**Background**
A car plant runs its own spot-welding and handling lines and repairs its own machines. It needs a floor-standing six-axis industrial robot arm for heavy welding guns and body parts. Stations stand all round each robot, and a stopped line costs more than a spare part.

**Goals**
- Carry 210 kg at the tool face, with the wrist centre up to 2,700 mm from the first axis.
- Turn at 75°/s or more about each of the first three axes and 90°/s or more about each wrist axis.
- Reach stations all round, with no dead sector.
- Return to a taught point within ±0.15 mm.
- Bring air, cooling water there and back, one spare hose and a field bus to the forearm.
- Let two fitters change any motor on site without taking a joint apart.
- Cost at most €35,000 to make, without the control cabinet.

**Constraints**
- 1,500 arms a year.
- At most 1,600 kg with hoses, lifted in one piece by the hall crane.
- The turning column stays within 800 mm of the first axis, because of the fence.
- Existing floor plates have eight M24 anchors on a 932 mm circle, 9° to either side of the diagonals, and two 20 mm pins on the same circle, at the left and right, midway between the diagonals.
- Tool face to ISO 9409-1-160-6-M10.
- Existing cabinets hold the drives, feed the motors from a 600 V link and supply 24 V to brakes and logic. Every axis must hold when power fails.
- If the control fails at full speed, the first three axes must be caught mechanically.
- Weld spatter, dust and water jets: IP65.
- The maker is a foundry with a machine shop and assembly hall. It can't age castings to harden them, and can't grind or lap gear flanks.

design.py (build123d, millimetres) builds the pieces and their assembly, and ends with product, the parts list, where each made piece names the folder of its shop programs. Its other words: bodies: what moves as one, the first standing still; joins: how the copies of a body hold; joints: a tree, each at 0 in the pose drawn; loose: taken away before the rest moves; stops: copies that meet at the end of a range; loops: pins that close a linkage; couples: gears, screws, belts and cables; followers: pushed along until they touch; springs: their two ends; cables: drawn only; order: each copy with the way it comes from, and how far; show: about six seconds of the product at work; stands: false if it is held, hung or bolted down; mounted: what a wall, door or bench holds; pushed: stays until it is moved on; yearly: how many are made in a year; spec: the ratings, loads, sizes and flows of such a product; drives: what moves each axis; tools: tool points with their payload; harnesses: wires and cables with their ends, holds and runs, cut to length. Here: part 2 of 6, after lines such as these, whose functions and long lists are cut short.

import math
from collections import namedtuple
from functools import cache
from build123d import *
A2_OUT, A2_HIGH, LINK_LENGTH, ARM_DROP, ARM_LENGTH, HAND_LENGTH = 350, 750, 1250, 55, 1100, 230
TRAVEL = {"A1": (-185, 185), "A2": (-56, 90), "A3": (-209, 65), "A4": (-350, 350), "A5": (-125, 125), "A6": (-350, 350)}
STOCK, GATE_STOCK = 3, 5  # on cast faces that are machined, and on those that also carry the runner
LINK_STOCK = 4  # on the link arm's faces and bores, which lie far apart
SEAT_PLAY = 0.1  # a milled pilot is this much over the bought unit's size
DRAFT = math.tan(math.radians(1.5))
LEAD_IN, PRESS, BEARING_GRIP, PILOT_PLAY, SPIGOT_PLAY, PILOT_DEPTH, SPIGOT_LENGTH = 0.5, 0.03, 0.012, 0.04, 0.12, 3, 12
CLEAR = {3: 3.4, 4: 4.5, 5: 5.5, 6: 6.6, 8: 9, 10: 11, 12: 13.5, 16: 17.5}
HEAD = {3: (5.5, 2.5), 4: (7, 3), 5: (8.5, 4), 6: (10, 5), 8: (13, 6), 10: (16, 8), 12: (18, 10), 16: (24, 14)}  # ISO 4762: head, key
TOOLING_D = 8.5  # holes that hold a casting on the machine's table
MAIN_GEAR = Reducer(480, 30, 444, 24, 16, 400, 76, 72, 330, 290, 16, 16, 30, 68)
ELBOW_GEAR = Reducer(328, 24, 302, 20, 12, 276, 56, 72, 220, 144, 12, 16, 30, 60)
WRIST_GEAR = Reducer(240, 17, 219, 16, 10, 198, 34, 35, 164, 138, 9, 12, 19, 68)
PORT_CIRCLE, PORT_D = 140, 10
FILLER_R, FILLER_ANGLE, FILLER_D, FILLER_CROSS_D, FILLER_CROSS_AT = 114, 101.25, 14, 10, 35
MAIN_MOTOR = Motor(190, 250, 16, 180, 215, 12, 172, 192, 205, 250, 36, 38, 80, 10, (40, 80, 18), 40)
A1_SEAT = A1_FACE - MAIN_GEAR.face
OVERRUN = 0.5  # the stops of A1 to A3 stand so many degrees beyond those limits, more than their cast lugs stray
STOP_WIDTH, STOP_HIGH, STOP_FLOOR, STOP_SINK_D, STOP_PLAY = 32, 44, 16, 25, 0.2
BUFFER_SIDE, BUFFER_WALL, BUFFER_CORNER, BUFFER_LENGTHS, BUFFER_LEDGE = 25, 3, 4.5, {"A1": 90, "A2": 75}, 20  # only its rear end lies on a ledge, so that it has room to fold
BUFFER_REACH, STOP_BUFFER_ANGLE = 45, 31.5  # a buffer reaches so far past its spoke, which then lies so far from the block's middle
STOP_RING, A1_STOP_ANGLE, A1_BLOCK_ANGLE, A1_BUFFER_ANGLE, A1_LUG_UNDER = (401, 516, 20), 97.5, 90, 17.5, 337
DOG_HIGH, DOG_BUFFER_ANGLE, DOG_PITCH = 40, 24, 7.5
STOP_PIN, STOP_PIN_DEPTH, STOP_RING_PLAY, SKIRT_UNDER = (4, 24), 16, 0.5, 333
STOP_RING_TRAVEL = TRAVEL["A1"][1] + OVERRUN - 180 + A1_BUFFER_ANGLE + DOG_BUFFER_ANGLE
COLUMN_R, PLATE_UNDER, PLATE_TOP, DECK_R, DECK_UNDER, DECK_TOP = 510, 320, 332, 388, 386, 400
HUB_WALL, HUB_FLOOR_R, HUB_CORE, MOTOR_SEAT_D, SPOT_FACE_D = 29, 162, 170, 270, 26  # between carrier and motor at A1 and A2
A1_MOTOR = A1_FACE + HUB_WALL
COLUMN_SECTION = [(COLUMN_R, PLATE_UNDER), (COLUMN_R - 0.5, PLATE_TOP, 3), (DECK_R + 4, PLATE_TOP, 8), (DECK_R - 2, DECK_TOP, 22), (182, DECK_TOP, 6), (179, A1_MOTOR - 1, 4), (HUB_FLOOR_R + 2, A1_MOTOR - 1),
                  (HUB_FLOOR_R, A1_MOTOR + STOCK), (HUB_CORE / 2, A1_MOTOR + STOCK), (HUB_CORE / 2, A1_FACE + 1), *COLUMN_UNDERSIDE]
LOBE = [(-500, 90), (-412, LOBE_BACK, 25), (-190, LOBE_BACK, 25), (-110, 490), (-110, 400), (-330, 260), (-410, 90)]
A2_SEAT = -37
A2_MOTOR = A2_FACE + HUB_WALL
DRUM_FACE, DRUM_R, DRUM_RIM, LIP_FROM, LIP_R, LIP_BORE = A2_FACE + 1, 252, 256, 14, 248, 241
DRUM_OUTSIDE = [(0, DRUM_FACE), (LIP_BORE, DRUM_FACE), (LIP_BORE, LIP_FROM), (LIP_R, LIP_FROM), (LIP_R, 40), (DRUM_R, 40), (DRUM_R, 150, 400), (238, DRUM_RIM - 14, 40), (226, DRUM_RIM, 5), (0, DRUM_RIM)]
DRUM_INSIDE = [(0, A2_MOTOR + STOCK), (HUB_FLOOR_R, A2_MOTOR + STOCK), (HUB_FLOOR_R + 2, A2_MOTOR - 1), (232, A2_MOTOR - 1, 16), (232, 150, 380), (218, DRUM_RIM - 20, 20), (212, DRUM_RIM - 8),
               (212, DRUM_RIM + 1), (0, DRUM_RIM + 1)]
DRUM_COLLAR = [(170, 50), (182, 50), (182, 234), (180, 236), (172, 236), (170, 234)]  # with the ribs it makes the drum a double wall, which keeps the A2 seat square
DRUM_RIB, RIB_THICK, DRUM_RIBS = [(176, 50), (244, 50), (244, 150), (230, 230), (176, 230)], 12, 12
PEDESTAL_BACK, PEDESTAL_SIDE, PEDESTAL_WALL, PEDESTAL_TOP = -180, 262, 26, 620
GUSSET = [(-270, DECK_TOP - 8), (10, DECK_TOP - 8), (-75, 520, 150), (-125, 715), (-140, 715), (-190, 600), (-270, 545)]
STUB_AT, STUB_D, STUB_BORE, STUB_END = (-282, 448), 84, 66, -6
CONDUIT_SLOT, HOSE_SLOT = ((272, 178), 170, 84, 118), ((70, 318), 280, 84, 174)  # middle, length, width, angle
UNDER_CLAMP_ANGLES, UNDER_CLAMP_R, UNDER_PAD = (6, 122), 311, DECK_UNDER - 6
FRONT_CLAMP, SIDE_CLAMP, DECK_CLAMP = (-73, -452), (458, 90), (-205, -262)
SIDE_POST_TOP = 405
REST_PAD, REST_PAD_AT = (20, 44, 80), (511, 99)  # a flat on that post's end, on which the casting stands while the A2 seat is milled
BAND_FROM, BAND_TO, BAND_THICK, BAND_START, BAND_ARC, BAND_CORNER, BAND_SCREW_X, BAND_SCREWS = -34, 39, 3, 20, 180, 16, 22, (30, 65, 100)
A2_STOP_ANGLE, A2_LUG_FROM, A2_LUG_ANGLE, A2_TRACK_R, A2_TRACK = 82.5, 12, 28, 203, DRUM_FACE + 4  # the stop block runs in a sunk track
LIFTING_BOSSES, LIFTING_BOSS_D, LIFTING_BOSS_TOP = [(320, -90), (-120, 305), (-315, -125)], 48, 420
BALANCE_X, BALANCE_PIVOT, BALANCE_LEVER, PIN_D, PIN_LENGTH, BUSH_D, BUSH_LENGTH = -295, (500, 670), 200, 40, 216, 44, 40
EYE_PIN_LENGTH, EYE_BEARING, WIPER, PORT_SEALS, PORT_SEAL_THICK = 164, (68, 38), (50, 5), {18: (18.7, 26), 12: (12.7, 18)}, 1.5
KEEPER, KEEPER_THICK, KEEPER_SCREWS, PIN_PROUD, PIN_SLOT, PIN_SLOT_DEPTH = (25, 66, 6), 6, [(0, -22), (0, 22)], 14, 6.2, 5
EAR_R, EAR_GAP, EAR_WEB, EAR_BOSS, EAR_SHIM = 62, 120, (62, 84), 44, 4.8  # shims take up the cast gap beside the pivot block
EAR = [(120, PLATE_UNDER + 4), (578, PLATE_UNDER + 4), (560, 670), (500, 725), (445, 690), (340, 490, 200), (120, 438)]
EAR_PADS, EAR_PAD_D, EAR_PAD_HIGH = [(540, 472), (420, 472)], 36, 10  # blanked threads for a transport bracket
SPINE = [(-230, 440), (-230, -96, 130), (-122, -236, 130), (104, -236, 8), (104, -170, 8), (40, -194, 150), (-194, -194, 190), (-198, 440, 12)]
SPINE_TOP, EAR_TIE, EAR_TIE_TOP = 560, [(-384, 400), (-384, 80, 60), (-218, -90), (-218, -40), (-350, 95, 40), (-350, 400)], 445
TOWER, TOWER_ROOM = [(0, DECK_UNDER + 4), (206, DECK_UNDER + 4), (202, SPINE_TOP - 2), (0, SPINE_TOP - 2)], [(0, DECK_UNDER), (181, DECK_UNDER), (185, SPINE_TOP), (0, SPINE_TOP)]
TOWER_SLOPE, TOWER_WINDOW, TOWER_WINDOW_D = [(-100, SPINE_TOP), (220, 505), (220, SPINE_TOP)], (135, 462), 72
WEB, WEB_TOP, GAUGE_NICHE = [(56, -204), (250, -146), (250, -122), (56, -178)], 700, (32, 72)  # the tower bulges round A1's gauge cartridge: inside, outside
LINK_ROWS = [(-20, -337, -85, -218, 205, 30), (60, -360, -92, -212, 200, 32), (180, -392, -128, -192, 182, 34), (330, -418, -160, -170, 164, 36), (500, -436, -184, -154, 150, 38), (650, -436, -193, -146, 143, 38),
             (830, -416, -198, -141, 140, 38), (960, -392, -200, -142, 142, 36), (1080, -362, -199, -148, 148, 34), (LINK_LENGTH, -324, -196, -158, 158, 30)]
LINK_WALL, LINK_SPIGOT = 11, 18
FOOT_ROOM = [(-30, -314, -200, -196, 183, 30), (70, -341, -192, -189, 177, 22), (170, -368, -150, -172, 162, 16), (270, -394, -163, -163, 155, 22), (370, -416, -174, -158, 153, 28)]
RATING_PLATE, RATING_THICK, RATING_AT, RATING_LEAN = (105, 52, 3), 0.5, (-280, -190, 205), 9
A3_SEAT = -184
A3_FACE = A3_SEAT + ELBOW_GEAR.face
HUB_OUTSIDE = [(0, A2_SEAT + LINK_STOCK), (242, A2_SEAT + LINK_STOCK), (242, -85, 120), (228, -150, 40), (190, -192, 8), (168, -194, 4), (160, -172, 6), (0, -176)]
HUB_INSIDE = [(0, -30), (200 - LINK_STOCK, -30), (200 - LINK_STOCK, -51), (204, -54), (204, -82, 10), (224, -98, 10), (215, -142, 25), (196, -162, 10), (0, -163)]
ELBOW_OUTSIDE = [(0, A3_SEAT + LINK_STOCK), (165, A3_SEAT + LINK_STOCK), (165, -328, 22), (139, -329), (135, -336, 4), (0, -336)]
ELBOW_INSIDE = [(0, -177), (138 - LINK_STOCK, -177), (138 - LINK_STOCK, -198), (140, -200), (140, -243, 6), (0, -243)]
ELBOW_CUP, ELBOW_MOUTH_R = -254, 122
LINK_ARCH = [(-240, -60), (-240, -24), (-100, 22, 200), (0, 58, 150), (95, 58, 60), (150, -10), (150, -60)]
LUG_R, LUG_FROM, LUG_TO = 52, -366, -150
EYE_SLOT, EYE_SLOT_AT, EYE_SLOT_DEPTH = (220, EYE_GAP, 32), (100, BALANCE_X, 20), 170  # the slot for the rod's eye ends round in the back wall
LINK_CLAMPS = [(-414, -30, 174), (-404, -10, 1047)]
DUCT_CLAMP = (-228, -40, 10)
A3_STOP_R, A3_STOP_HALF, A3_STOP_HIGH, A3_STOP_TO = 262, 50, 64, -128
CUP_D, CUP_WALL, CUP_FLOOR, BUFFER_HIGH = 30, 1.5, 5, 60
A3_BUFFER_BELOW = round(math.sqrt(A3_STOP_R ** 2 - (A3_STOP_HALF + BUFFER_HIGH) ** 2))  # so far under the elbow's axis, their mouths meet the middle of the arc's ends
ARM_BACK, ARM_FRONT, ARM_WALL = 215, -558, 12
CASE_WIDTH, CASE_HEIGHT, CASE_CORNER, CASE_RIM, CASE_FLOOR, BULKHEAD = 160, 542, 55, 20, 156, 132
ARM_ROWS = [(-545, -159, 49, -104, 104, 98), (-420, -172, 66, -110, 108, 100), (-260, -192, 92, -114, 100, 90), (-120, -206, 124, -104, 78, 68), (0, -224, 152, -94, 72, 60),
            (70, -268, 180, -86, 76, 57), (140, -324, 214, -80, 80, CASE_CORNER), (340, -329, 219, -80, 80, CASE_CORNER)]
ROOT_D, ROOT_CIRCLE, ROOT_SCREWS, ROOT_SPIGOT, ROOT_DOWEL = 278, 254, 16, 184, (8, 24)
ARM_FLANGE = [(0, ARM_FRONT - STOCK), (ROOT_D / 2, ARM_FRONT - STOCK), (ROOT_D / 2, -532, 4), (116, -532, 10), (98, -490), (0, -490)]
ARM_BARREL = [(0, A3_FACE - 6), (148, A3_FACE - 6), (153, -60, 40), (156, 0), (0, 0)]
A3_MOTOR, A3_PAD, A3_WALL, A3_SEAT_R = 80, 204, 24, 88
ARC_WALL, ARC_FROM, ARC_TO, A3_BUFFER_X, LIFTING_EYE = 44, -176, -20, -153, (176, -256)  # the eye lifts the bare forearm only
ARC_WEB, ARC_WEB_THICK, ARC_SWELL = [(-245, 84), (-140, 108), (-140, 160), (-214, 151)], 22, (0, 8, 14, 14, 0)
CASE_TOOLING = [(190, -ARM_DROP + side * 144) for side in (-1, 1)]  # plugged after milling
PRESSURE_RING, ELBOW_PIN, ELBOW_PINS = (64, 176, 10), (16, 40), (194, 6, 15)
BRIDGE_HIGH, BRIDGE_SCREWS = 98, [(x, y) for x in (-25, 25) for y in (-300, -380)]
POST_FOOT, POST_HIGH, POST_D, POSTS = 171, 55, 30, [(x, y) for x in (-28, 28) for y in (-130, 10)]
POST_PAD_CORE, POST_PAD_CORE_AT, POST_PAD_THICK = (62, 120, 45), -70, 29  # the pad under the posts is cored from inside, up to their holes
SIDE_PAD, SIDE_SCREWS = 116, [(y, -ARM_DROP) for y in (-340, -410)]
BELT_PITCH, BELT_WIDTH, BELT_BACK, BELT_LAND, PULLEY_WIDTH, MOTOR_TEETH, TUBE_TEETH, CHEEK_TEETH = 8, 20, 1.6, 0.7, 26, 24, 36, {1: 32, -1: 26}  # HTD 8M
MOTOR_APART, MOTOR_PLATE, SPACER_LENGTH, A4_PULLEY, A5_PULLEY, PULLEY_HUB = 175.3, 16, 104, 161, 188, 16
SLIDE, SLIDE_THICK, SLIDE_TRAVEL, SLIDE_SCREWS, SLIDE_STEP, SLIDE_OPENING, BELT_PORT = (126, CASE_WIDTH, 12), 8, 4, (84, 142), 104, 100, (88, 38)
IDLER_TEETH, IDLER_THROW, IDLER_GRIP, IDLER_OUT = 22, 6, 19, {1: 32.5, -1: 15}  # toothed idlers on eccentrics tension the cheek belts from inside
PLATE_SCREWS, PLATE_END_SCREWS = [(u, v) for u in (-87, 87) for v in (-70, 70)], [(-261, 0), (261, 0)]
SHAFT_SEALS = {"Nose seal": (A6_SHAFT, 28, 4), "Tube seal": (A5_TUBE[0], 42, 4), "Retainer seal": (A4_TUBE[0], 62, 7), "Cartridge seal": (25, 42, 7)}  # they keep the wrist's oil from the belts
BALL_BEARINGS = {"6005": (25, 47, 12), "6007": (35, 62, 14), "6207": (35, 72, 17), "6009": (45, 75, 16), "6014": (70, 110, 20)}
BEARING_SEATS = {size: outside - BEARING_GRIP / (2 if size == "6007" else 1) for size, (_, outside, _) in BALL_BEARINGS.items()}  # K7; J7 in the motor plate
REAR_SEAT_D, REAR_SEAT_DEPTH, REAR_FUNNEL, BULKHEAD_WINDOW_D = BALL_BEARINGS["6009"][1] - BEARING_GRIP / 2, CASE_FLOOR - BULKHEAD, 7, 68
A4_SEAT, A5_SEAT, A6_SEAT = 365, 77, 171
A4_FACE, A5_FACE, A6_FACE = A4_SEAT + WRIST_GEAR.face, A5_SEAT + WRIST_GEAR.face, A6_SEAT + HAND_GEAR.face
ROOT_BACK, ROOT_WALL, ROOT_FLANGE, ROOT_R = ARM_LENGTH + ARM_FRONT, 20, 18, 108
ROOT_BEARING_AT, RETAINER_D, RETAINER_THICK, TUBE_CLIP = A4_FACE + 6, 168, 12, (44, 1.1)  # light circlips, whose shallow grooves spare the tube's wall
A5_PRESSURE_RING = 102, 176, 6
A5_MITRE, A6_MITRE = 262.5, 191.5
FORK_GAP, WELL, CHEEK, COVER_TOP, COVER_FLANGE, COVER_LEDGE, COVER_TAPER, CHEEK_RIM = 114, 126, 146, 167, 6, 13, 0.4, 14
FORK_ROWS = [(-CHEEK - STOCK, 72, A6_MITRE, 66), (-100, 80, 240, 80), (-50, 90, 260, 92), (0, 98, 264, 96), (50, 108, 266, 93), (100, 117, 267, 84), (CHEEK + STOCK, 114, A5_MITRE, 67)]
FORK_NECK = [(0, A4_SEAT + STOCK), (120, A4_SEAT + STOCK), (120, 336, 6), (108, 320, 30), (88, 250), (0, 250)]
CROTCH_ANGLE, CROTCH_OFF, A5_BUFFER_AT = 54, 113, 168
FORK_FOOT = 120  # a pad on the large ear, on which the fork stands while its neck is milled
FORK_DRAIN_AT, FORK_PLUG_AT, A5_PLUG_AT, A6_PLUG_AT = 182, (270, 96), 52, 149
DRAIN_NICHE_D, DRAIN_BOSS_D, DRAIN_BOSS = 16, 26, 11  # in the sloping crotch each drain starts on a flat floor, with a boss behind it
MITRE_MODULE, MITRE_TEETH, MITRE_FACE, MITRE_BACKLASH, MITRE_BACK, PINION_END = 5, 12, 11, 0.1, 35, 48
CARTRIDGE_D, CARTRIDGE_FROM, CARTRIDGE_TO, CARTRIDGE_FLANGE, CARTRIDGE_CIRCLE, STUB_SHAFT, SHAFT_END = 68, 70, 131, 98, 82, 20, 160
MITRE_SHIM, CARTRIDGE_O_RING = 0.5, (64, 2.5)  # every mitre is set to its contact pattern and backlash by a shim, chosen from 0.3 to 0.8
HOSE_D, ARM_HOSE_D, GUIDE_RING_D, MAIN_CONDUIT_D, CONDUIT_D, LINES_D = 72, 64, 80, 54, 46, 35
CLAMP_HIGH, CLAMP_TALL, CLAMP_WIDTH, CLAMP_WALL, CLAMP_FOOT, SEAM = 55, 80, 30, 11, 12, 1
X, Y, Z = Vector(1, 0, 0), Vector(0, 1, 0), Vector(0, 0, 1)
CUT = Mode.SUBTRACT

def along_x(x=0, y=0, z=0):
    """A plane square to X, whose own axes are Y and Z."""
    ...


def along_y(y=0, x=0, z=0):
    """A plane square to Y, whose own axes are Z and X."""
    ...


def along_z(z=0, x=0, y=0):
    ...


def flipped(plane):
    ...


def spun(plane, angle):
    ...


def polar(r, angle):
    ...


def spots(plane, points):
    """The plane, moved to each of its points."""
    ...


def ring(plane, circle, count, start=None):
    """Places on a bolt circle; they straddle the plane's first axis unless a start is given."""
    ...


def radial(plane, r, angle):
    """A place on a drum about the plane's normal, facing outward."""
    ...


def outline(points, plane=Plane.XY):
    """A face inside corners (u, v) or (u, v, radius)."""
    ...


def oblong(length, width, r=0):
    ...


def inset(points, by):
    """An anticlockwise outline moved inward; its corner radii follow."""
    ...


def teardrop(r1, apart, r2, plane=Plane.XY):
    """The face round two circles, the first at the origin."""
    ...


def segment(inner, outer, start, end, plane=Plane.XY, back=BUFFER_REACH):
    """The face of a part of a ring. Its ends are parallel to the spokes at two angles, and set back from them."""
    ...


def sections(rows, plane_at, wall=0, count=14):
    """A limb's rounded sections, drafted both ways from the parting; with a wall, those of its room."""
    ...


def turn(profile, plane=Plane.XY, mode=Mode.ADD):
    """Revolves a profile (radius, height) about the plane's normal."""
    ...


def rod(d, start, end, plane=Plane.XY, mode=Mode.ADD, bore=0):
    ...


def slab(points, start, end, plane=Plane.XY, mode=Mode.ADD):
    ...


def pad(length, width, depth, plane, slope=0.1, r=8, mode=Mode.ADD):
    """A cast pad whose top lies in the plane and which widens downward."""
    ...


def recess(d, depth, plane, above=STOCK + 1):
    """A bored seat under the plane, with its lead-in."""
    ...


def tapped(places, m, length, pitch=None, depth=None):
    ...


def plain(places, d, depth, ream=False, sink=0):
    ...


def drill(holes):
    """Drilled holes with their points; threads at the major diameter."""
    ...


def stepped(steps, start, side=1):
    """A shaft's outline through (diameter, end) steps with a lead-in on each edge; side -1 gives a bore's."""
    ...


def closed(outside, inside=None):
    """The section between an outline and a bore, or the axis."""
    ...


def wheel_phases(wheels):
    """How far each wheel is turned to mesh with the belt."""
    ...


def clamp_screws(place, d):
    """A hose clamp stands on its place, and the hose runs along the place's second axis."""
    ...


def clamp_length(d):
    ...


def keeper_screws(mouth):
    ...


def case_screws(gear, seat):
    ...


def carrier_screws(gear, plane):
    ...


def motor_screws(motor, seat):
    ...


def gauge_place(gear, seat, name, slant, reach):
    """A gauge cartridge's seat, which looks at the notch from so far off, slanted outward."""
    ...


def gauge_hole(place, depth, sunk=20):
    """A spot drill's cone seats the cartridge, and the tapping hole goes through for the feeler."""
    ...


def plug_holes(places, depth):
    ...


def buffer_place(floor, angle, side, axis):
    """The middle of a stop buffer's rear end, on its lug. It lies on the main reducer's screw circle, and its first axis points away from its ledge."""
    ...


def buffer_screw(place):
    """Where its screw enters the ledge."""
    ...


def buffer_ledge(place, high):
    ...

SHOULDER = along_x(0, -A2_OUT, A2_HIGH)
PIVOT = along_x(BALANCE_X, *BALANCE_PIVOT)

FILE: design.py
UNDER_CLAMPS = [(flipped(spun(along_z(UNDER_PAD, *polar(UNDER_CLAMP_R, a)), a)), MAIN_CONDUIT_D) for a in UNDER_CLAMP_ANGLES]
TOP_CLAMPS = [(spun(along_z(SIDE_POST_TOP, *SIDE_CLAMP), 8), ARM_HOSE_D), (spun(along_z(PLATE_TOP + 6, *FRONT_CLAMP), -95), ARM_HOSE_D), (spun(along_z(DECK_TOP + 1, *DECK_CLAMP), 90), CONDUIT_D)]
A1_LUG = flipped(spun(along_z(A1_LUG_UNDER), A1_STOP_ANGLE + 180))
A2_LUGS = [flipped(spun(SHOULDER.offset(A2_LUG_FROM), A2_STOP_ANGLE + end + side * (OVERRUN + STOP_BUFFER_ANGLE + A2_LUG_ANGLE / 2))) for side, end in zip((-1, 1), TRAVEL["A2"])]
A1_BUFFERS = [buffer_place(A1_LUG, side * A1_BUFFER_ANGLE, side, "A1") for side in (-1, 1)]
A2_BUFFERS = [buffer_place(lug, side * A2_LUG_ANGLE / 2, side, "A2") for side, lug in zip((-1, 1), A2_LUGS)]
BAND_SEATS = [radial(SHOULDER.offset(BAND_SCREW_X), LIP_R, a) for a in BAND_SCREWS]
COLUMN_GAUGES = [(gauge_place(MAIN_GEAR, seat, "Main", 0, reach), reach) for seat, reach in ((along_z(A1_SEAT), 72), (SHOULDER.offset(A2_SEAT), 31))]
EAR_KEEPER = flipped(PIVOT.offset(-EAR_GAP / 2 - EAR_BOSS))
COLUMN_SEATS = [(seat, flipped(seat.offset(-HUB_WALL))) for seat in (along_z(A1_MOTOR), SHOULDER.offset(A2_MOTOR))]  # motor side, reducer side
COLUMN_PLUGS = [spots(seat, [polar(FILLER_R, FILLER_ANGLE)])[0] for seat, _ in COLUMN_SEATS]
COLUMN_TOOLING = plain(ring(flipped(SHOULDER.offset(DRUM_FACE)), 384, 6, 30), TOOLING_D, HUB_WALL)
LIFTING_POINTS = spots(along_z(LIFTING_BOSS_TOP), LIFTING_BOSSES)
EAR_SCREWS = [flipped(along_x(BALANCE_X - EAR_WEB[1] - EAR_PAD_HIGH, *at)) for at in EAR_PADS]
CLAMP_HOLES = [h for clamps, length in ((UNDER_CLAMPS, 25), (TOP_CLAMPS[1:], 21)) for clamp in clamps for h in tapped(clamp_screws(*clamp), 8, length)]
CARRIER_HOLES = [h for _, seat in COLUMN_SEATS for h in plain(carrier_screws(MAIN_GEAR, seat.offset(STOCK)), CLEAR[16], HUB_WALL + 2 * STOCK + 1)]
COLUMN_HOLES = [*(h for seat, _ in COLUMN_SEATS for h in tapped(motor_screws(MAIN_MOTOR, seat), 12, HUB_WALL + 4)),
                *CLAMP_HOLES, *tapped(clamp_screws(*TOP_CLAMPS[0]), 8, 21), *tapped(BAND_SEATS, 6, 12), *tapped(EAR_SCREWS, 16, 36),
                *tapped(map(buffer_screw, A1_BUFFERS + A2_BUFFERS), 6, 13), *plug_holes(COLUMN_PLUGS, HUB_WALL + 2), *tapped(LIFTING_POINTS, 20, LIFTING_BOSS_TOP - DECK_UNDER + 6),
                *plain([EAR_KEEPER], PIN_D, EAR_GAP + 2 * EAR_BOSS + 3, ream=True), *tapped(keeper_screws(EAR_KEEPER), 8, 16), *(h for seat in COLUMN_GAUGES for h in gauge_hole(*seat))]


@cache
def column_plate():
    with BuildPart() as plate:
        turn(COLUMN_SECTION)
        extrude(segment(192, 247, -A1_BUFFER_ANGLE, A1_BUFFER_ANGLE, A1_LUG), DECK_UNDER + 1 - A1_LUG_UNDER, dir=Z)
        for place in A1_BUFFERS:
            buffer_ledge(place, DECK_UNDER - A1_LUG_UNDER - BUFFER_SIDE)
        for place in LIFTING_POINTS:
            turn([(0, 0), (LIFTING_BOSS_D / 2, 0, 3), (LIFTING_BOSS_D / 2 + 3, DECK_TOP - 1 - LIFTING_BOSS_TOP), (0, DECK_TOP - 1 - LIFTING_BOSS_TOP)], place)
        loft([outline(LOBE, along_z(PLATE_UNDER)), outline(inset(LOBE, -0.3), along_z(PLATE_TOP))], ruled=True)
        for middle, length, width, angle in (CONDUIT_SLOT, HOSE_SLOT):
            slot, place = oblong(length, width, width / 2 - 2), spun(along_z(DECK_UNDER - 14, *middle), angle)
            loft([outline(slot, place), outline(inset(slot, -1), place.offset(30))], ruled=True, mode=CUT)
        for (place, d), depth in zip(UNDER_CLAMPS + TOP_CLAMPS, (11, 11, SIDE_POST_TOP - PLATE_UNDER, PLATE_TOP + 6 - PLATE_UNDER, 13)):
            pad(clamp_length(d), CLAMP_WIDTH, depth, place, slope=0.03)
        for place, d in UNDER_CLAMPS:
            pad(clamp_length(d) + 2, CLAMP_WIDTH + 6, 30, flipped(place), slope=DRAFT, r=3, mode=CUT)
        pad(*REST_PAD, along_z(PLATE_UNDER + REST_PAD[2], *REST_PAD_AT), slope=0.02, r=2)
    return plate.part


@cache
def column_casting():
    with BuildPart() as pedestal:
        rod(2 * DECK_R - 1, PLATE_TOP + 30, PEDESTAL_TOP)
        slab([(DRUM_FACE + 5, -400), (PEDESTAL_SIDE, -400), (PEDESTAL_SIDE, PEDESTAL_BACK), (DRUM_FACE + 5, PEDESTAL_BACK)], 0, PEDESTAL_TOP, mode=Mode.INTERSECT)
        with BuildPart(mode=CUT):
            rod(2 * (DECK_R - 13), 0, PEDESTAL_TOP)
            slab([(DRUM_FACE + 5 + PEDESTAL_WALL, -400), (PEDESTAL_SIDE - PEDESTAL_WALL, -400), (PEDESTAL_SIDE - PEDESTAL_WALL, 0), (DRUM_FACE + 5 + PEDESTAL_WALL, 0)], 0, PEDESTAL_TOP, mode=Mode.INTERSECT)
        slab(GUSSET, PEDESTAL_SIDE - PEDESTAL_WALL - 2, PEDESTAL_SIDE, along_x())
        slab(WEB, DECK_UNDER, WEB_TOP)
        rod(440, 100, PEDESTAL_SIDE + 1, SHOULDER, CUT)
        rod(2 * DECK_R - 12, 0, DECK_UNDER + 2, mode=CUT)
    with BuildPart() as tower:
        turn(TOWER)
        gauge, (inside, outside), high = COLUMN_GAUGES[0][0], GAUGE_NICHE, SPINE_TOP - DECK_TOP
        turn([(0, -10), (outside / 2 + 4, -10), (outside / 2, high), (0, high)], gauge)
        turn(TOWER_ROOM, mode=CUT)
        turn([(0, 2), (inside / 2, 2), (inside / 2 + 4, high), (0, high)], gauge, CUT)
        slab(TOWER_SLOPE, -DECK_R, DECK_R, along_x(), CUT)
    with BuildPart() as ribbed_room:
        turn(DRUM_INSIDE, SHOULDER)
        turn(DRUM_COLLAR, SHOULDER, CUT)
        for k in range(DRUM_RIBS):
            rib = spun(SHOULDER, 360 * (k + 0.5) / DRUM_RIBS)
            slab(DRUM_RIB, -RIB_THICK / 2, RIB_THICK / 2, Plane(rib.origin, rib.x_dir, -rib.y_dir), CUT)
    with BuildPart() as ears:
        for side in (-1, 1):
            slab(EAR, side * EAR_WEB[0], side * EAR_WEB[1], along_x(BALANCE_X))
            turn([(0, side * EAR_GAP / 2), (EAR_R, side * EAR_GAP / 2), (EAR_R, side * (EAR_GAP / 2 + EAR_BOSS), 5), (0, side * (EAR_GAP / 2 + EAR_BOSS))], PIVOT)
        for place in EAR_SCREWS:
            turn([(0, 0), (EAR_PAD_D / 2, 0, 2), (EAR_PAD_D / 2 + 2, -EAR_PAD_HIGH - 1), (0, -EAR_PAD_HIGH - 1)], place)
        for plan, top in ((SPINE, SPINE_TOP), (EAR_TIE, EAR_TIE_TOP)):
            loft([outline(plan, along_z(PLATE_UNDER + 3)), outline(inset(plan, 0.7 * DRAFT * (top - PLATE_UNDER)), along_z(top))], ruled=True)
        add(tower.part)
        rod(2 * DRUM_R + 14, -400, LIP_FROM, SHOULDER, CUT)
        rod(2 * LIP_BORE + 6, 0, DRUM_FACE + 5, SHOULDER, CUT)
        rod(2 * DECK_R - 12, 0, DECK_UNDER + 2, mode=CUT)
    with BuildPart() as column:
        add(column_plate())
        add(pedestal.part)
        add(ears.part)
        turn(DRUM_OUTSIDE, SHOULDER)
        add(ribbed_room.part, mode=CUT)
        rod(2 * LIP_BORE, DRUM_FACE - 1, A2_TRACK, SHOULDER, CUT, bore=2 * A2_TRACK_R)
        for lug, place in zip(A2_LUGS, A2_BUFFERS):
            extrude(segment(A2_TRACK_R - 1, LIP_BORE + 3, -A2_LUG_ANGLE / 2, A2_LUG_ANGLE / 2, lug, BUFFER_LENGTHS["A2"] - BUFFER_REACH), A2_TRACK + 1 - A2_LUG_FROM, dir=X)
            buffer_ledge(place, A2_TRACK - A2_LUG_FROM - BUFFER_SIDE)
        for motor_seat, gear_seat in COLUMN_SEATS:
            turn([(0, -2), (HUB_FLOOR_R + 3, -2), (HUB_FLOOR_R, STOCK), (0, STOCK)], gear_seat)
            for seat in (motor_seat, gear_seat):
                recess(MAIN_MOTOR.pilot - 2 * STOCK, HUB_WALL / 2, seat)
        rod(TOWER_WINDOW_D, PEDESTAL_BACK - 20, 0, along_y(0, *TOWER_WINDOW), CUT)
        rod(STUB_D, STUB_END, DRUM_FACE + 15, along_x(0, *STUB_AT))
        rod(STUB_BORE, STUB_END, DRUM_FACE + 40, along_x(0, *STUB_AT), CUT)
    return column.part


def make_column():
    """One bore centres both motor and reducer."""
    with BuildPart() as column:
        add(column_casting())
        for motor_seat, gear_seat in COLUMN_SEATS:
            for seat, across in ((motor_seat, MOTOR_SEAT_D), (gear_seat, 2 * HUB_FLOOR_R + 6)):
                rod(across, 0, STOCK + 1, seat, CUT)
                recess(MAIN_MOTOR.pilot, HUB_WALL / 2, seat, 1)
            with BuildSketch(*carrier_screws(MAIN_GEAR, motor_seat)):
                Circle(SPOT_FACE_D / 2)
            extrude(amount=STOCK + 1, mode=CUT)
        drill(COLUMN_TOOLING + CARRIER_HOLES + COLUMN_HOLES)
    return column.part


STOP_RADII = (MAIN_GEAR.circle - STOP_WIDTH) / 2, (MAIN_GEAR.circle + STOP_WIDTH) / 2
STOP_SCREWS, DOG_SCREWS = ([polar(MAIN_GEAR.circle / 2, k * pitch) for k in (-1, 0, 1)] for pitch in (360 / MAIN_GEAR.screws, DOG_PITCH))
STOP_BLOCK, DOG = (STOP_HIGH, STOP_BUFFER_ANGLE, STOP_SCREWS), (DOG_HIGH, DOG_BUFFER_ANGLE, DOG_SCREWS)
STOP_PINS = [radial(along_z(MAIN_GEAR.m + STOP_RING[2] + STOP_RING_PLAY + STOP_PIN[0] / 2), STOP_RADII[1], side * 180 / MAIN_GEAR.screws) for side in (-1, 1)]
STOP_RING_HOLES = tapped(spots(along_z(STOP_RING[2]), DOG_SCREWS), 16, STOP_RING[2] + 4)
BUFFER_HOLES = plain([flipped(buffer_screw(Plane.XY))], CLEAR[6], BUFFER_WALL + 1) + plain([buffer_screw(Plane.XY).offset(BUFFER_SIDE)], HEAD[6][0] + 1, BUFFER_WALL + 1)  # they also start the first fold


def stop_ring_blank():
    with BuildSketch() as blank:
        Circle(STOP_RING[1] / 2)
        Circle(STOP_RING[0] / 2, mode=CUT)
        sweep = STOP_RING_TRAVEL + STOP_BUFFER_ANGLE
        for middle in (-A1_BLOCK_ANGLE, A1_BLOCK_ANGLE):
            add(segment(STOP_RING[0] / 2 - 5, STOP_RADII[1] + 0.5, middle - sweep, middle + sweep), mode=CUT)
    return blank.face()


def make_stop_ring():
    with BuildPart() as stop:
        extrude(stop_ring_blank(), STOP_RING[2], dir=Z)
        drill(STOP_RING_HOLES)
    return stop.part


def stop_outline(angle):
    return segment(*STOP_RADII, -angle, angle, back=BUFFER_REACH + STOP_PLAY)


def stop_holes(points):
    return plain(spots(along_z(STOP_FLOOR), points), CLEAR[16], STOP_FLOOR + 1) + plain(STOP_PINS if points == STOP_SCREWS else [], STOP_PIN[0], STOP_PIN_DEPTH + 1)


def make_stop_block(sizes=STOP_BLOCK):
    high, angle, points = sizes
    with BuildPart() as block:
        extrude(stop_outline(angle), high, dir=Z)
        for place in spots(Plane.XY, points):
            rod(STOP_SINK_D, STOP_FLOOR, high, place, CUT)
        drill(stop_holes(points))
    return block.part


def make_a1_dog():
    return make_stop_block(DOG)


def make_a1_buffer(axis="A1"):
    with BuildPart() as buffer:
        slab(oblong(BUFFER_SIDE, BUFFER_SIDE, BUFFER_CORNER), 0, BUFFER_LENGTHS[axis])
        slab(oblong(BUFFER_SIDE - 2 * BUFFER_WALL, BUFFER_SIDE - 2 * BUFFER_WALL, BUFFER_CORNER - BUFFER_WALL), 0, BUFFER_LENGTHS[axis], mode=CUT)
        drill(BUFFER_HOLES)
    return buffer.part


def make_a2_buffer():
    return make_a1_buffer("A2")


def make_shoulder_band():
    with BuildPart() as corners:
        for angle, way in ((0, -1), (BAND_ARC, 1)):
            end, back = radial(Plane.XY, LIP_R, angle), way * (BAND_CORNER + 2)
            slab([(BAND_FROM - 1, back), (BAND_FROM - 1, -way), (BAND_TO + 1, -way), (BAND_TO + 1, back)], -BAND_THICK, 2 * BAND_THICK, end)
            slab([(BAND_FROM, back), (BAND_FROM, 0, BAND_CORNER), (BAND_TO, 0, BAND_CORNER), (BAND_TO, back)], -BAND_THICK, 2 * BAND_THICK, end, CUT)
    with BuildPart() as band:
        revolve(outline([(LIP_R, BAND_FROM), (LIP_R + BAND_THICK, BAND_FROM), (LIP_R + BAND_THICK, BAND_TO), (LIP_R, BAND_TO)], Plane.XZ), Axis.Z, BAND_ARC)
        add(corners.part, mode=CUT)
        drill(plain([radial(along_z(BAND_SCREW_X), LIP_R + BAND_THICK, a - BAND_START) for a in BAND_SCREWS], CLEAR[6], 6))
    return band.part


# ---------------------------------------------------------------- link arm

ELBOW = along_x(0, 0, LINK_LENGTH)
LUG = along_x(0, BALANCE_LEVER, 0)
LINK_SEATS = [(Plane(p, Y, -X), GUIDE_RING_D) for p in LINK_CLAMPS] + [(Plane(DUCT_CLAMP, Y, -X), CONDUIT_D)]
LINK_GEARS = (MAIN_GEAR, along_x(A2_SEAT)), (ELBOW_GEAR, ELBOW.offset(A3_SEAT))
LUG_KEEPER = flipped(spun(LUG.offset(LUG_FROM), 160))
RATING_PAD = Plane(RATING_AT, X, -Y.rotate(Axis.X, -RATING_LEAN))
A3_BUFFERS = [Plane((A3_BUFFER_X, side * A3_STOP_HALF, LINK_LENGTH - A3_BUFFER_BELOW), X, Y * side) for side in (1, -1)]
LINK_PLUGS = [*(radial(along_x(-122), 236, angle) for angle in (212, 226, 300)), *(radial(ELBOW.offset(-228), 165, angle) for angle in (54, 180))]  # the elbow drains with the link arm level
LINK_HOLES = [*tapped(case_screws(MAIN_GEAR, along_x(A2_SEAT)), MAIN_GEAR.m, 29), *tapped(case_screws(ELBOW_GEAR, ELBOW.offset(A3_SEAT)), ELBOW_GEAR.m, 24),
              *plain([LUG_KEEPER], PIN_D, EYE_PIN_LENGTH - PIN_PROUD + 2, ream=True), *tapped(keeper_screws(LUG_KEEPER), 8, 16),
              *tapped([s for place, d in LINK_SEATS for s in clamp_screws(place, d)], 8, 16), *plug_holes(LINK_PLUGS, 28), *tapped(A3_BUFFERS, 10, 20)]


@cache
def link_skin():
    with BuildPart() as link:
        loft(sections(LINK_ROWS, along_z))
        slab(LINK_ARCH, -400, -120, along_x(), CUT)
        turn(HUB_OUTSIDE, along_x())
        turn(ELBOW_OUTSIDE, ELBOW)
        for place, d in LINK_SEATS[:2]:
            pad(clamp_length(d), CLAMP_WIDTH + 2, 48, place, slope=0.25, r=15)
        pad(RATING_PLATE[0] + 4, RATING_PLATE[1] + 4, 4, RATING_PAD, slope=1, r=5)
        pad(2 * A3_STOP_HALF, A3_STOP_HIGH, 80, along_x(A3_STOP_TO, 0, LINK_LENGTH - A3_BUFFER_BELOW), slope=0, r=14)
    return link.part


@cache
def link_duct(wall=LINK_WALL):
    """The cable duct: open under the shoulder, and through the elbow's outer face."""
    with BuildPart() as duct:
        loft(sections([(-30, *LINK_ROWS[0][1:]), *LINK_ROWS[1:]], along_z, wall))
        turn([(0, 0), (229 + wall, 0), (229 + wall, -85), (214 + wall, -150), (180 + wall, -184 - wall), (0, -184 - wall)], along_x(), CUT)
        turn([(0, -150), (152 + wall, -150), (152 + wall, -222), (140 + wall, ELBOW_CUP + LINK_WALL - wall, 8), (0, ELBOW_CUP + LINK_WALL - wall)], ELBOW, CUT)
        turn([(0, ELBOW_CUP + LINK_WALL - wall), (164 - wall, ELBOW_CUP + LINK_WALL - wall, 10), (164 - wall, -328 + wall, 12), (ELBOW_MOUTH_R + LINK_WALL - wall, -328 + wall), (ELBOW_MOUTH_R + LINK_WALL - wall, -380), (0, -380)], ELBOW)
    return duct.part


@cache
def link_casting():
    with BuildPart() as swelling:
        slab(oblong(LINK_LENGTH, LINK_LENGTH), FOOT_ROOM[0][0], FOOT_ROOM[-1][0])
        loft(sections(FOOT_ROOM, along_z, count=len(FOOT_ROOM)), ruled=True, mode=CUT)
    with BuildPart() as room:
        add(link_duct())
        add(swelling.part, mode=CUT)
    with BuildPart() as link:
        add(link_skin())
        add(room.part, mode=CUT)
        turn([(0, LUG_FROM), (LUG_R, LUG_FROM, 6), (LUG_R, LUG_TO, 6), (0, LUG_TO)], LUG)
        rod(PIN_D - 2 * STOCK, LUG_FROM, LUG_FROM + EYE_PIN_LENGTH - PIN_PROUD, LUG, CUT)
        slab(oblong(*EYE_SLOT), 0, EYE_SLOT_DEPTH, along_y(*EYE_SLOT_AT), CUT)
        slab(oblong(clamp_length(CONDUIT_D), CLAMP_WIDTH, 8), -58, 0, LINK_SEATS[2][0])
        turn(HUB_INSIDE, along_x(), CUT)
        turn(ELBOW_INSIDE, ELBOW, CUT)
    return link.part


def make_link_arm():
    """It fits the table only on a slant, where its faces and bores are roughed for the grinder, so it has no counterbores"""
    with BuildPart() as link:
        add(link_casting())
        for gear, seat in LINK_GEARS:
            rod(gear.flange + 10, 0, LINK_STOCK + 1, seat, CUT)
            recess(gear.spigot, LINK_SPIGOT, seat)
        drill(LINK_HOLES)
    return link.part


CUP = [(CUP_D / 2, 0), *stepped([(CUP_D, BUFFER_HIGH)], 0)[2:]], [(CLEAR[10] / 2, 0), (CLEAR[10] / 2, CUP_FLOOR), (CUP_D / 2 - CUP_WALL, CUP_FLOOR), (CUP_D / 2 - CUP_WALL, BUFFER_HIGH)]


def make_a3_buffer():
    with BuildPart() as cup:
        turn(closed(*CUP))
    return cup.part


def make_rating_plate():
    with BuildPart() as plate:
        slab(oblong(*RATING_PLATE), 0, RATING_THICK)
    return plate.part


# ---------------------------------------------------------------- forearm

def arm_axis(y):
    return along_y(y, 0, -ARM_DROP)

def a3_stop_plane(end, side):
    """The lug's face that a buffer on the link arm meets at that end of the travel."""
    link = spun(along_x(A3_BUFFER_X), -90 - end - side * OVERRUN)
    return Plane(link.from_local_coords((A3_STOP_R, -side * (A3_STOP_HALF + BUFFER_HIGH + 0.3))), X, link.y_dir * side)


A3_STOPS = [a3_stop_plane(end, side) for side, end in zip((-1, 1), TRAVEL["A3"])]
ARM_PADS = [(along_z(POST_FOOT, 0, -60), 92, 176, 60), (along_z(BRIDGE_HIGH, 0, -340), 80, 110, 40), (along_x(SIDE_PAD, -375, -ARM_DROP), 104, 44, 22)]
ARM_EYE = spun(flipped(along_x(-CASE_WIDTH / 2 - 2, *LIFTING_EYE)), 90)
ARM_GAUGE = gauge_place(ELBOW_GEAR, along_x(A3_SEAT), "A3", 45, 20)
SLIDE_FIXINGS = [(side * MOTOR_APART + u, v) for side in (1, -1) for u, v in oblong(*SLIDE_SCREWS)]
ARM_DOWEL = ring(flipped(arm_axis(ARM_FRONT)), ROOT_CIRCLE, 1, 0)
CASE_PLUGS = [place for at in CASE_TOOLING for place in (flipped(along_x(-CASE_WIDTH / 2, *at)), along_x(CASE_WIDTH / 2, *at))]
ARM_TOOLING = [*plain([flipped(along_x(ARC_FROM, *polar(A3_STOP_R, 149))), along_x(ARC_TO, *polar(A3_STOP_R, 149))], TOOLING_D, (ARC_TO - ARC_FROM) / 2 + 4), *tapped(CASE_PLUGS, 10, CASE_RIM + 4)]
BULKHEAD_TOOLING = plain(spots(arm_axis(CASE_FLOOR), oblong(140, 64)), TOOLING_D, CASE_FLOOR - BULKHEAD + 2)
ARM_PINS = ring(along_x(A3_FACE), *ELBOW_PINS)
ARM_HOLES = [*plain(carrier_screws(ELBOW_GEAR, flipped(along_x(A3_FACE))), CLEAR[16], A3_WALL + 2), *plain(map(flipped, ARM_PINS), ELBOW_PIN[0], A3_WALL + 2), *tapped(motor_screws(MAIN_MOTOR, along_x(A3_MOTOR)), 12, 23),
             *tapped(ring(flipped(arm_axis(ARM_FRONT)), ROOT_CIRCLE, ROOT_SCREWS), 10, 32, depth=35), *plain(ARM_DOWEL, ROOT_DOWEL[0], ROOT_DOWEL[1] / 2 + 1, ream=True),
             *tapped(spots(arm_axis(ARM_BACK), PLATE_SCREWS + PLATE_END_SCREWS + SLIDE_FIXINGS), 8, 20),
             *tapped(spots(along_z(POST_FOOT), POSTS), 10, 18), *tapped(spots(along_z(BRIDGE_HIGH), BRIDGE_SCREWS), 8, 15), *tapped(spots(along_x(SIDE_PAD), SIDE_SCREWS), 8, 16), *tapped([ARM_EYE], 10, CASE_RIM + 5), *gauge_hole(ARM_GAUGE, 23)]


@cache
def arm_skin():
    with BuildPart() as arc:
        turn([(A3_STOP_R - ARC_WALL / 2, ARC_FROM, 4), (A3_STOP_R + ARC_WALL / 2, ARC_FROM, 4), (A3_STOP_R + ARC_WALL / 2 + 2, ARC_TO, 8), (A3_STOP_R - ARC_WALL / 2 - 2, ARC_TO, 8)], along_x())
        for end in A3_STOPS:
            split(bisect_by=end, keep=Keep.BOTTOM)
    with BuildPart() as arm:
        loft(sections(ARM_ROWS, along_y, count=23))
        split(bisect_by=along_y(ARM_BACK + STOCK), keep=Keep.BOTTOM)
        turn(ARM_FLANGE, arm_axis(0))
        turn(ARM_BARREL[:-1] + [(140, 30), (0, 30)], along_x())
        pad(A3_PAD, A3_PAD, 60, along_x(A3_MOTOR + STOCK), slope=0.08, r=26)
        add(arc.part)
        slab(ARC_WEB, ARC_TO - ARC_WEB_THICK - 2, ARC_TO - 2, along_x())
        pad(28, 28, 8, ARM_EYE, r=13)
        for place, length, width, depth in ARM_PADS:
            pad(length, width, depth, place.offset(STOCK), r=20)
    return arm.part


@cache
def arm_room(wall=ARM_WALL):
    with BuildPart() as room:
        loft(sections(ARM_ROWS, along_y, wall, count=23))
        split(bisect_by=along_y(BULKHEAD + ARM_WALL - wall), keep=Keep.BOTTOM)
        split(bisect_by=along_y(ARM_FRONT + 10 + wall), keep=Keep.TOP)
    return room.part


@cache
def arm_casting():
    floor = A3_FACE + A3_WALL
    with BuildPart() as swelling:
        rings = sections(ARM_ROWS, along_y, ARM_WALL - 2, count=23)[5:10]
        slab(oblong(CASE_HEIGHT, CASE_HEIGHT), rings[0].center().Y, rings[-1].center().Y, along_y())
        loft([Pos(swell, 0, -swell) * face for face, swell in zip(rings, ARC_SWELL)], ruled=True, mode=CUT)
    with BuildPart() as room:
        add(arm_room())
        add(swelling.part, mode=CUT)
        pad(*POST_PAD_CORE, along_z(POST_FOOT - POST_PAD_THICK, 0, POST_PAD_CORE_AT), slope=DRAFT, r=20)
        slab(oblong(A3_PAD - 10, A3_PAD - 10, 24), A3_MOTOR - 34, A3_MOTOR + 20, along_x(), CUT)
        rod(ELBOW_GEAR.carrier + 2, A3_FACE, floor + 10, along_x(), CUT)
    with BuildPart() as arm:
        add(arm_skin())
        add(room.part, mode=CUT)
        rod(ROOT_SPIGOT - 2 * STOCK, ARM_FRONT - 10, ARM_FRONT + 30, arm_axis(0), CUT)
        rod(MAIN_MOTOR.pilot - 2 * STOCK, 30, A3_MOTOR + 10, along_x(), CUT)
        turn([(0, A3_FACE - 10), (31, A3_FACE - 10), (31, floor + STOCK), (A3_SEAT_R, floor + STOCK), (A3_SEAT_R + 1, floor - 1), (116, floor - 1, 4), (120, -60), (90, -50), (0, -50)], along_x(), CUT)
        slab(inset(oblong(CASE_HEIGHT, CASE_WIDTH, CASE_CORNER), CASE_RIM), CASE_FLOOR, ARM_BACK + 10, arm_axis(0), CUT)
        for window in spots(arm_axis(0), [(-MOTOR_APART + 30, 0), (0, 0), (MOTOR_APART - 30, 0)]):
            rod(BULKHEAD_WINDOW_D, BULKHEAD - 5, CASE_FLOOR + 5, window, CUT)
        turn([(0, 0), (BULKHEAD_WINDOW_D / 2 + REAR_FUNNEL, 0), (BULKHEAD_WINDOW_D / 2, REAR_FUNNEL), (0, REAR_FUNNEL)], arm_axis(BULKHEAD), CUT)
    return arm.part


def make_forearm():
    with BuildPart() as arm:
        add(arm_casting())
        split(bisect_by=along_y(ARM_BACK), keep=Keep.BOTTOM)
        split(bisect_by=along_y(ARM_FRONT), keep=Keep.TOP)
        recess(ROOT_SPIGOT, 8, flipped(arm_axis(ARM_FRONT)))
        recess(REAR_SEAT_D, REAR_SEAT_DEPTH, arm_axis(CASE_FLOOR))
        rod(310, 0, STOCK + 1, flipped(along_x(A3_FACE - PILOT_DEPTH)), CUT)
        recess(ELBOW_GEAR.carrier + SEAT_PLAY, PILOT_DEPTH, flipped(along_x(A3_FACE - PILOT_DEPTH)))
        rod(2 * A3_SEAT_R + 4, 0, STOCK + 1, along_x(A3_FACE + A3_WALL), CUT)
        for place, length, width, _ in [*ARM_PADS, (along_x(A3_MOTOR), A3_PAD, A3_PAD, 0)]:
            slab(oblong(length + 4, width + 4, 11), 0, STOCK + 1, place, CUT)
        recess(MAIN_MOTOR.pilot + SEAT_PLAY, 36, along_x(A3_MOTOR))
        drill(ARM_TOOLING + BULKHEAD_TOOLING + ARM_HOLES)
    return arm.part


def make_pressure_ring(sizes=PRESSURE_RING, gear=ELBOW_GEAR):
    bore, outside, thick = sizes
    with BuildPart() as washer:
        rod(outside, 0, thick, bore=bore)
        drill(plain(carrier_screws(gear, along_z(thick)), CLEAR[gear.out_m], thick + 1))
    return washer.part


def make_a5_pressure_ring():
    return make_pressure_ring(A5_PRESSURE_RING, WRIST_GEAR)


# ---------------------------------------------------------------- wrist housings

ROOT_OUTSIDE = stepped([(2 * ROOT_R, ROOT_BACK - ROOT_FLANGE), (ROOT_D, ROOT_BACK), (ROOT_SPIGOT - SPIGOT_PLAY, ROOT_BACK + 6)], A4_FACE - PILOT_DEPTH)
ROOT_INSIDE = stepped([(WRIST_GEAR.carrier, A4_FACE), (69, ROOT_BEARING_AT), (BEARING_SEATS["6009"], A4_FACE + ROOT_WALL), (170, ROOT_BACK + 6)], A4_FACE - PILOT_DEPTH, -1)
ROOT_GAUGE = gauge_place(WRIST_GEAR, along_z(A4_SEAT), "A4", 27, 16)
ROOT_HOLES = [*plain(carrier_screws(WRIST_GEAR, flipped(along_z(A4_FACE))), CLEAR[12], ROOT_WALL + 2), *plain(ring(along_z(ROOT_BACK), ROOT_CIRCLE, ROOT_SCREWS), CLEAR[10], ROOT_FLANGE + 2),
              *plain(ring(along_z(ROOT_BACK), ROOT_CIRCLE, 1, 0), ROOT_DOWEL[0], ROOT_FLANGE + 2, ream=True), *gauge_hole(ROOT_GAUGE, 19, 32)]


def make_wrist_root():
    with BuildPart() as root:
        turn(closed(ROOT_OUTSIDE, ROOT_INSIDE))
        drill(ROOT_HOLES)
    return root.part


RETAINER_FROM, RETAINER_TO, ROOT_BEARING_TO = A4_FACE + ROOT_WALL, A4_FACE + ROOT_WALL + RETAINER_THICK, ROOT_BEARING_AT + BALL_BEARINGS["6009"][2]
RETAINER_SEAL_AT = RETAINER_TO - SHAFT_SEALS["Retainer seal"][2]
RETAINER = (stepped([(RETAINER_D, RETAINER_TO)], RETAINER_FROM),
            stepped([(BALL_BEARINGS["6009"][1] + PILOT_PLAY, ROOT_BEARING_TO - PRESS), (66, RETAINER_SEAL_AT), (SHAFT_SEALS["Retainer seal"][1], RETAINER_TO)], RETAINER_FROM, -1))
RETAINER_HOLES = plain(carrier_screws(WRIST_GEAR, along_z(RETAINER_TO)), CLEAR[12], RETAINER_THICK + 1)


def make_bearing_retainer():
    with BuildPart() as retainer:
        turn(closed(*RETAINER))
        drill(RETAINER_HOLES)
    return retainer.part


def cheek(side, x):
    """A plane in the fork's cheek that faces outward, its first axis toward the elbow. Side 1 drives A5, side -1 drives A6."""
    return Plane((side * x, 0, 0), Y, X * side)


def cheek_shape(side, less=0):
    _, r1, apart, r2 = FORK_ROWS[-1 if side > 0 else 0]
    return r1 - less, apart, r2 - less


def cover_screws(side):
    r1, apart, r2 = cheek_shape(side, CHEEK_RIM / 2)
    lean = math.degrees(math.acos((r1 - r2) / apart))
    front = (165, 135, 100) if side > 0 else (150, lean + 10)
    start, end = Vector(polar(r1, lean)), Vector(polar(r2, lean)) + X * apart
    half = [*(polar(r1, angle) for angle in front), *(start + (end - start) * share for share in ((0.1, 0.4, 0.7) if side > 0 else (0.5,))), Vector(polar(r2, 55)) + X * apart]
    return [(tuple(p)[0], way * tuple(p)[1]) for p in half for way in (-1, 1)]


def crotch(side):
    """The sloping face in the fork that the hand comes up to."""
    up, out = Vector(0, *polar(1, side * CROTCH_ANGLE)), Vector(0, *polar(1, side * (CROTCH_ANGLE + 90)))
    return Plane(-out * CROTCH_OFF, up, out)


A5_BUFFERS = [spots(crotch(side), [(A5_BUFFER_AT, 0)])[0] for side in (1, -1)]
FORK_CARTRIDGES = [*spots(cheek(1, 0), [(0, 0), (A5_MITRE, 0)]), *spots(cheek(-1, 0), [(A6_MITRE, 0)])]
FORK_FLANGES = [*FORK_CARTRIDGES[:2], spun(FORK_CARTRIDGES[2], 45)]  # the last one's screws straddle the crotch
A5_CARRIER = spun(cheek(1, WELL), 180)  # the belt passes between the heads of its screws
MOTOR_WHEELS = [((MOTOR_APART, 0), MOTOR_TEETH), ((0, 0), TUBE_TEETH)]
CHEEK_WHEELS = {side: [((apart, 0), CHEEK_TEETH[side]), ((apart / 2, IDLER_OUT[side]), IDLER_TEETH), ((0, 0), CHEEK_TEETH[side])] for side, apart in ((1, A5_MITRE), (-1, A6_MITRE))}
TENSIONERS = {side: spun(spots(cheek(side, WELL), [wheels[1][0]])[0], wheel_phases(wheels)[1]) for side, wheels in CHEEK_WHEELS.items()}
TENSIONER_SCREWS = {side: spots(place, [(IDLER_THROW, 0)])[0] for side, place in TENSIONERS.items()}
FORK_GAUGE = gauge_place(WRIST_GEAR, along_x(A5_SEAT), "A5", 50, 28)
FORK_PLUGS = [radial(along_y(FORK_PLUG_AT[0]), FORK_PLUG_AT[1], angle) for angle in (0, 180)]
FORK_POCKET = A4_SEAT - WRIST_GEAR.tail - 3
FORK_SEAT_DEPTH = FORK_POCKET - A5_MITRE - PINION_END + MITRE_SHIM
FORK_DRAINS = ring(flipped(along_y(FORK_DRAIN_AT)), PORT_CIRCLE, 4)
CHEEK_PLUGS = spots(cheek(1, WELL - 6), [(A6_MITRE, side * 24) for side in (-1, 1)])  # their holes hold the fork while its cheeks are milled
CHEEK_TOOLING = tapped(CHEEK_PLUGS, 10, 13, depth=WELL - CARTRIDGE_FROM)
FORK_TOOLING = [*plain(ring(along_y(FORK_POCKET), PORT_CIRCLE, 4), TOOLING_D, 32), *tapped(FORK_DRAINS, 10, 24), *CHEEK_TOOLING]
FORK_HOLES = [*tapped(case_screws(WRIST_GEAR, along_y(A4_SEAT)), WRIST_GEAR.m, 24), *tapped([s for side in (1, -1) for s in spots(cheek(side, CHEEK), cover_screws(side))], 6, 12),
              *tapped([s for c in FORK_FLANGES for s in ring(c.offset(WELL), CARTRIDGE_CIRCLE, 4, 0)], 6, 16), *plain(carrier_screws(WRIST_GEAR, A5_CARRIER), CLEAR[12], WELL - A5_FACE + 3),
              *tapped(A5_BUFFERS, 6, 12), *tapped(TENSIONER_SCREWS.values(), 8, 15), *gauge_hole(FORK_GAUGE, 23), *plug_holes(FORK_PLUGS, 30)]


@cache
def fork_skin():
    with BuildPart() as fork:
        loft([teardrop(r1, apart, r2, along_x(x)) for x, r1, apart, r2 in FORK_ROWS])
        turn(FORK_NECK, along_y())
        pad(40, CHEEK - FORK_GAP + 2, 8, flipped(along_y(-FORK_FOOT, (CHEEK + FORK_GAP) / 2 - 1.5)), slope=0, r=1.5)
    return fork.part


@cache
def fork_casting():
    knee = crotch(1).from_local_coords((A5_BUFFER_AT + 20, 0))
    throat = CROTCH_OFF / math.sin(math.radians(CROTCH_ANGLE))
    with BuildPart() as gap:
        slab([(-140, -130), (knee.Y + 110, -130), (knee.Y, -knee.Z), (throat, 0, 30), (knee.Y, knee.Z), (knee.Y + 110, 130), (-140, 130)], -FORK_GAP, FORK_GAP, along_x())
        rod(WRIST_GEAR.carrier + 4, A5_FACE - STOCK, FORK_GAP, cheek(1, 0), CUT)
        rod(134, 104, FORK_GAP, cheek(-1, 0), CUT)
    with BuildPart() as gear_room:
        extrude(teardrop(37, 61.5, 76, along_x(0, A6_MITRE)), CARTRIDGE_FROM - 2, both=True)
        split(bisect_by=along_y(A5_MITRE + 42), keep=Keep.BOTTOM)
        for place in FORK_DRAINS:
            rod(DRAIN_BOSS_D, -DRAIN_BOSS, DRAIN_BOSS, place, CUT)
    with BuildPart() as fork:
        add(fork_skin())
        add(gap.part, mode=CUT)
        add(gear_room.part, mode=CUT)
        for side in (1, -1):
            extrude(teardrop(*cheek_shape(side, CHEEK_RIM), cheek(side, WELL + STOCK)), 30, mode=CUT)
        for place in CHEEK_PLUGS:
            rod(20, 0, 20, place, CUT)
        for place in FORK_DRAINS:
            rod(DRAIN_NICHE_D, 0, DRAIN_NICHE_D, place, CUT)
        for place in FORK_CARTRIDGES:
            rod(CARTRIDGE_D - 2 * STOCK, 60, CHEEK, place, CUT)
        rod(BALL_BEARINGS["6014"][1] - 2 * STOCK, 100, CHEEK, cheek(-1, 0), CUT)
        rod(WRIST_GEAR.spigot - 2 * STOCK, FORK_POCKET, A4_SEAT + 10, along_y(), CUT)
        rod(69, A5_MITRE, A4_SEAT, along_y(), CUT)
    return fork.part


def make_fork():
    with BuildPart() as fork:
        add(fork_casting())
        split(bisect_by=along_y(A4_SEAT), keep=Keep.BOTTOM)
        recess(WRIST_GEAR.spigot + SEAT_PLAY, A4_SEAT - FORK_POCKET - 1, along_y(A4_SEAT))
        recess(BEARING_SEATS["6207"], FORK_SEAT_DEPTH, along_y(FORK_POCKET))
        for side in (1, -1):
            split(bisect_by=cheek(side, CHEEK), keep=Keep.BOTTOM)
            extrude(teardrop(*cheek_shape(side, CHEEK_RIM + 1), cheek(side, WELL)), STOCK + 1, mode=CUT)
        for place in FORK_CARTRIDGES:
            recess(CARTRIDGE_D, WELL - CARTRIDGE_FROM + 3, place.offset(WELL))
        recess(BEARING_SEATS["6014"], 24, cheek(-1, WELL))
        rod(WRIST_GEAR.carrier + 10, A5_FACE - 5, A5_FACE, cheek(1, 0), CUT)
        drill(FORK_TOOLING + FORK_HOLES)
    return fork.part
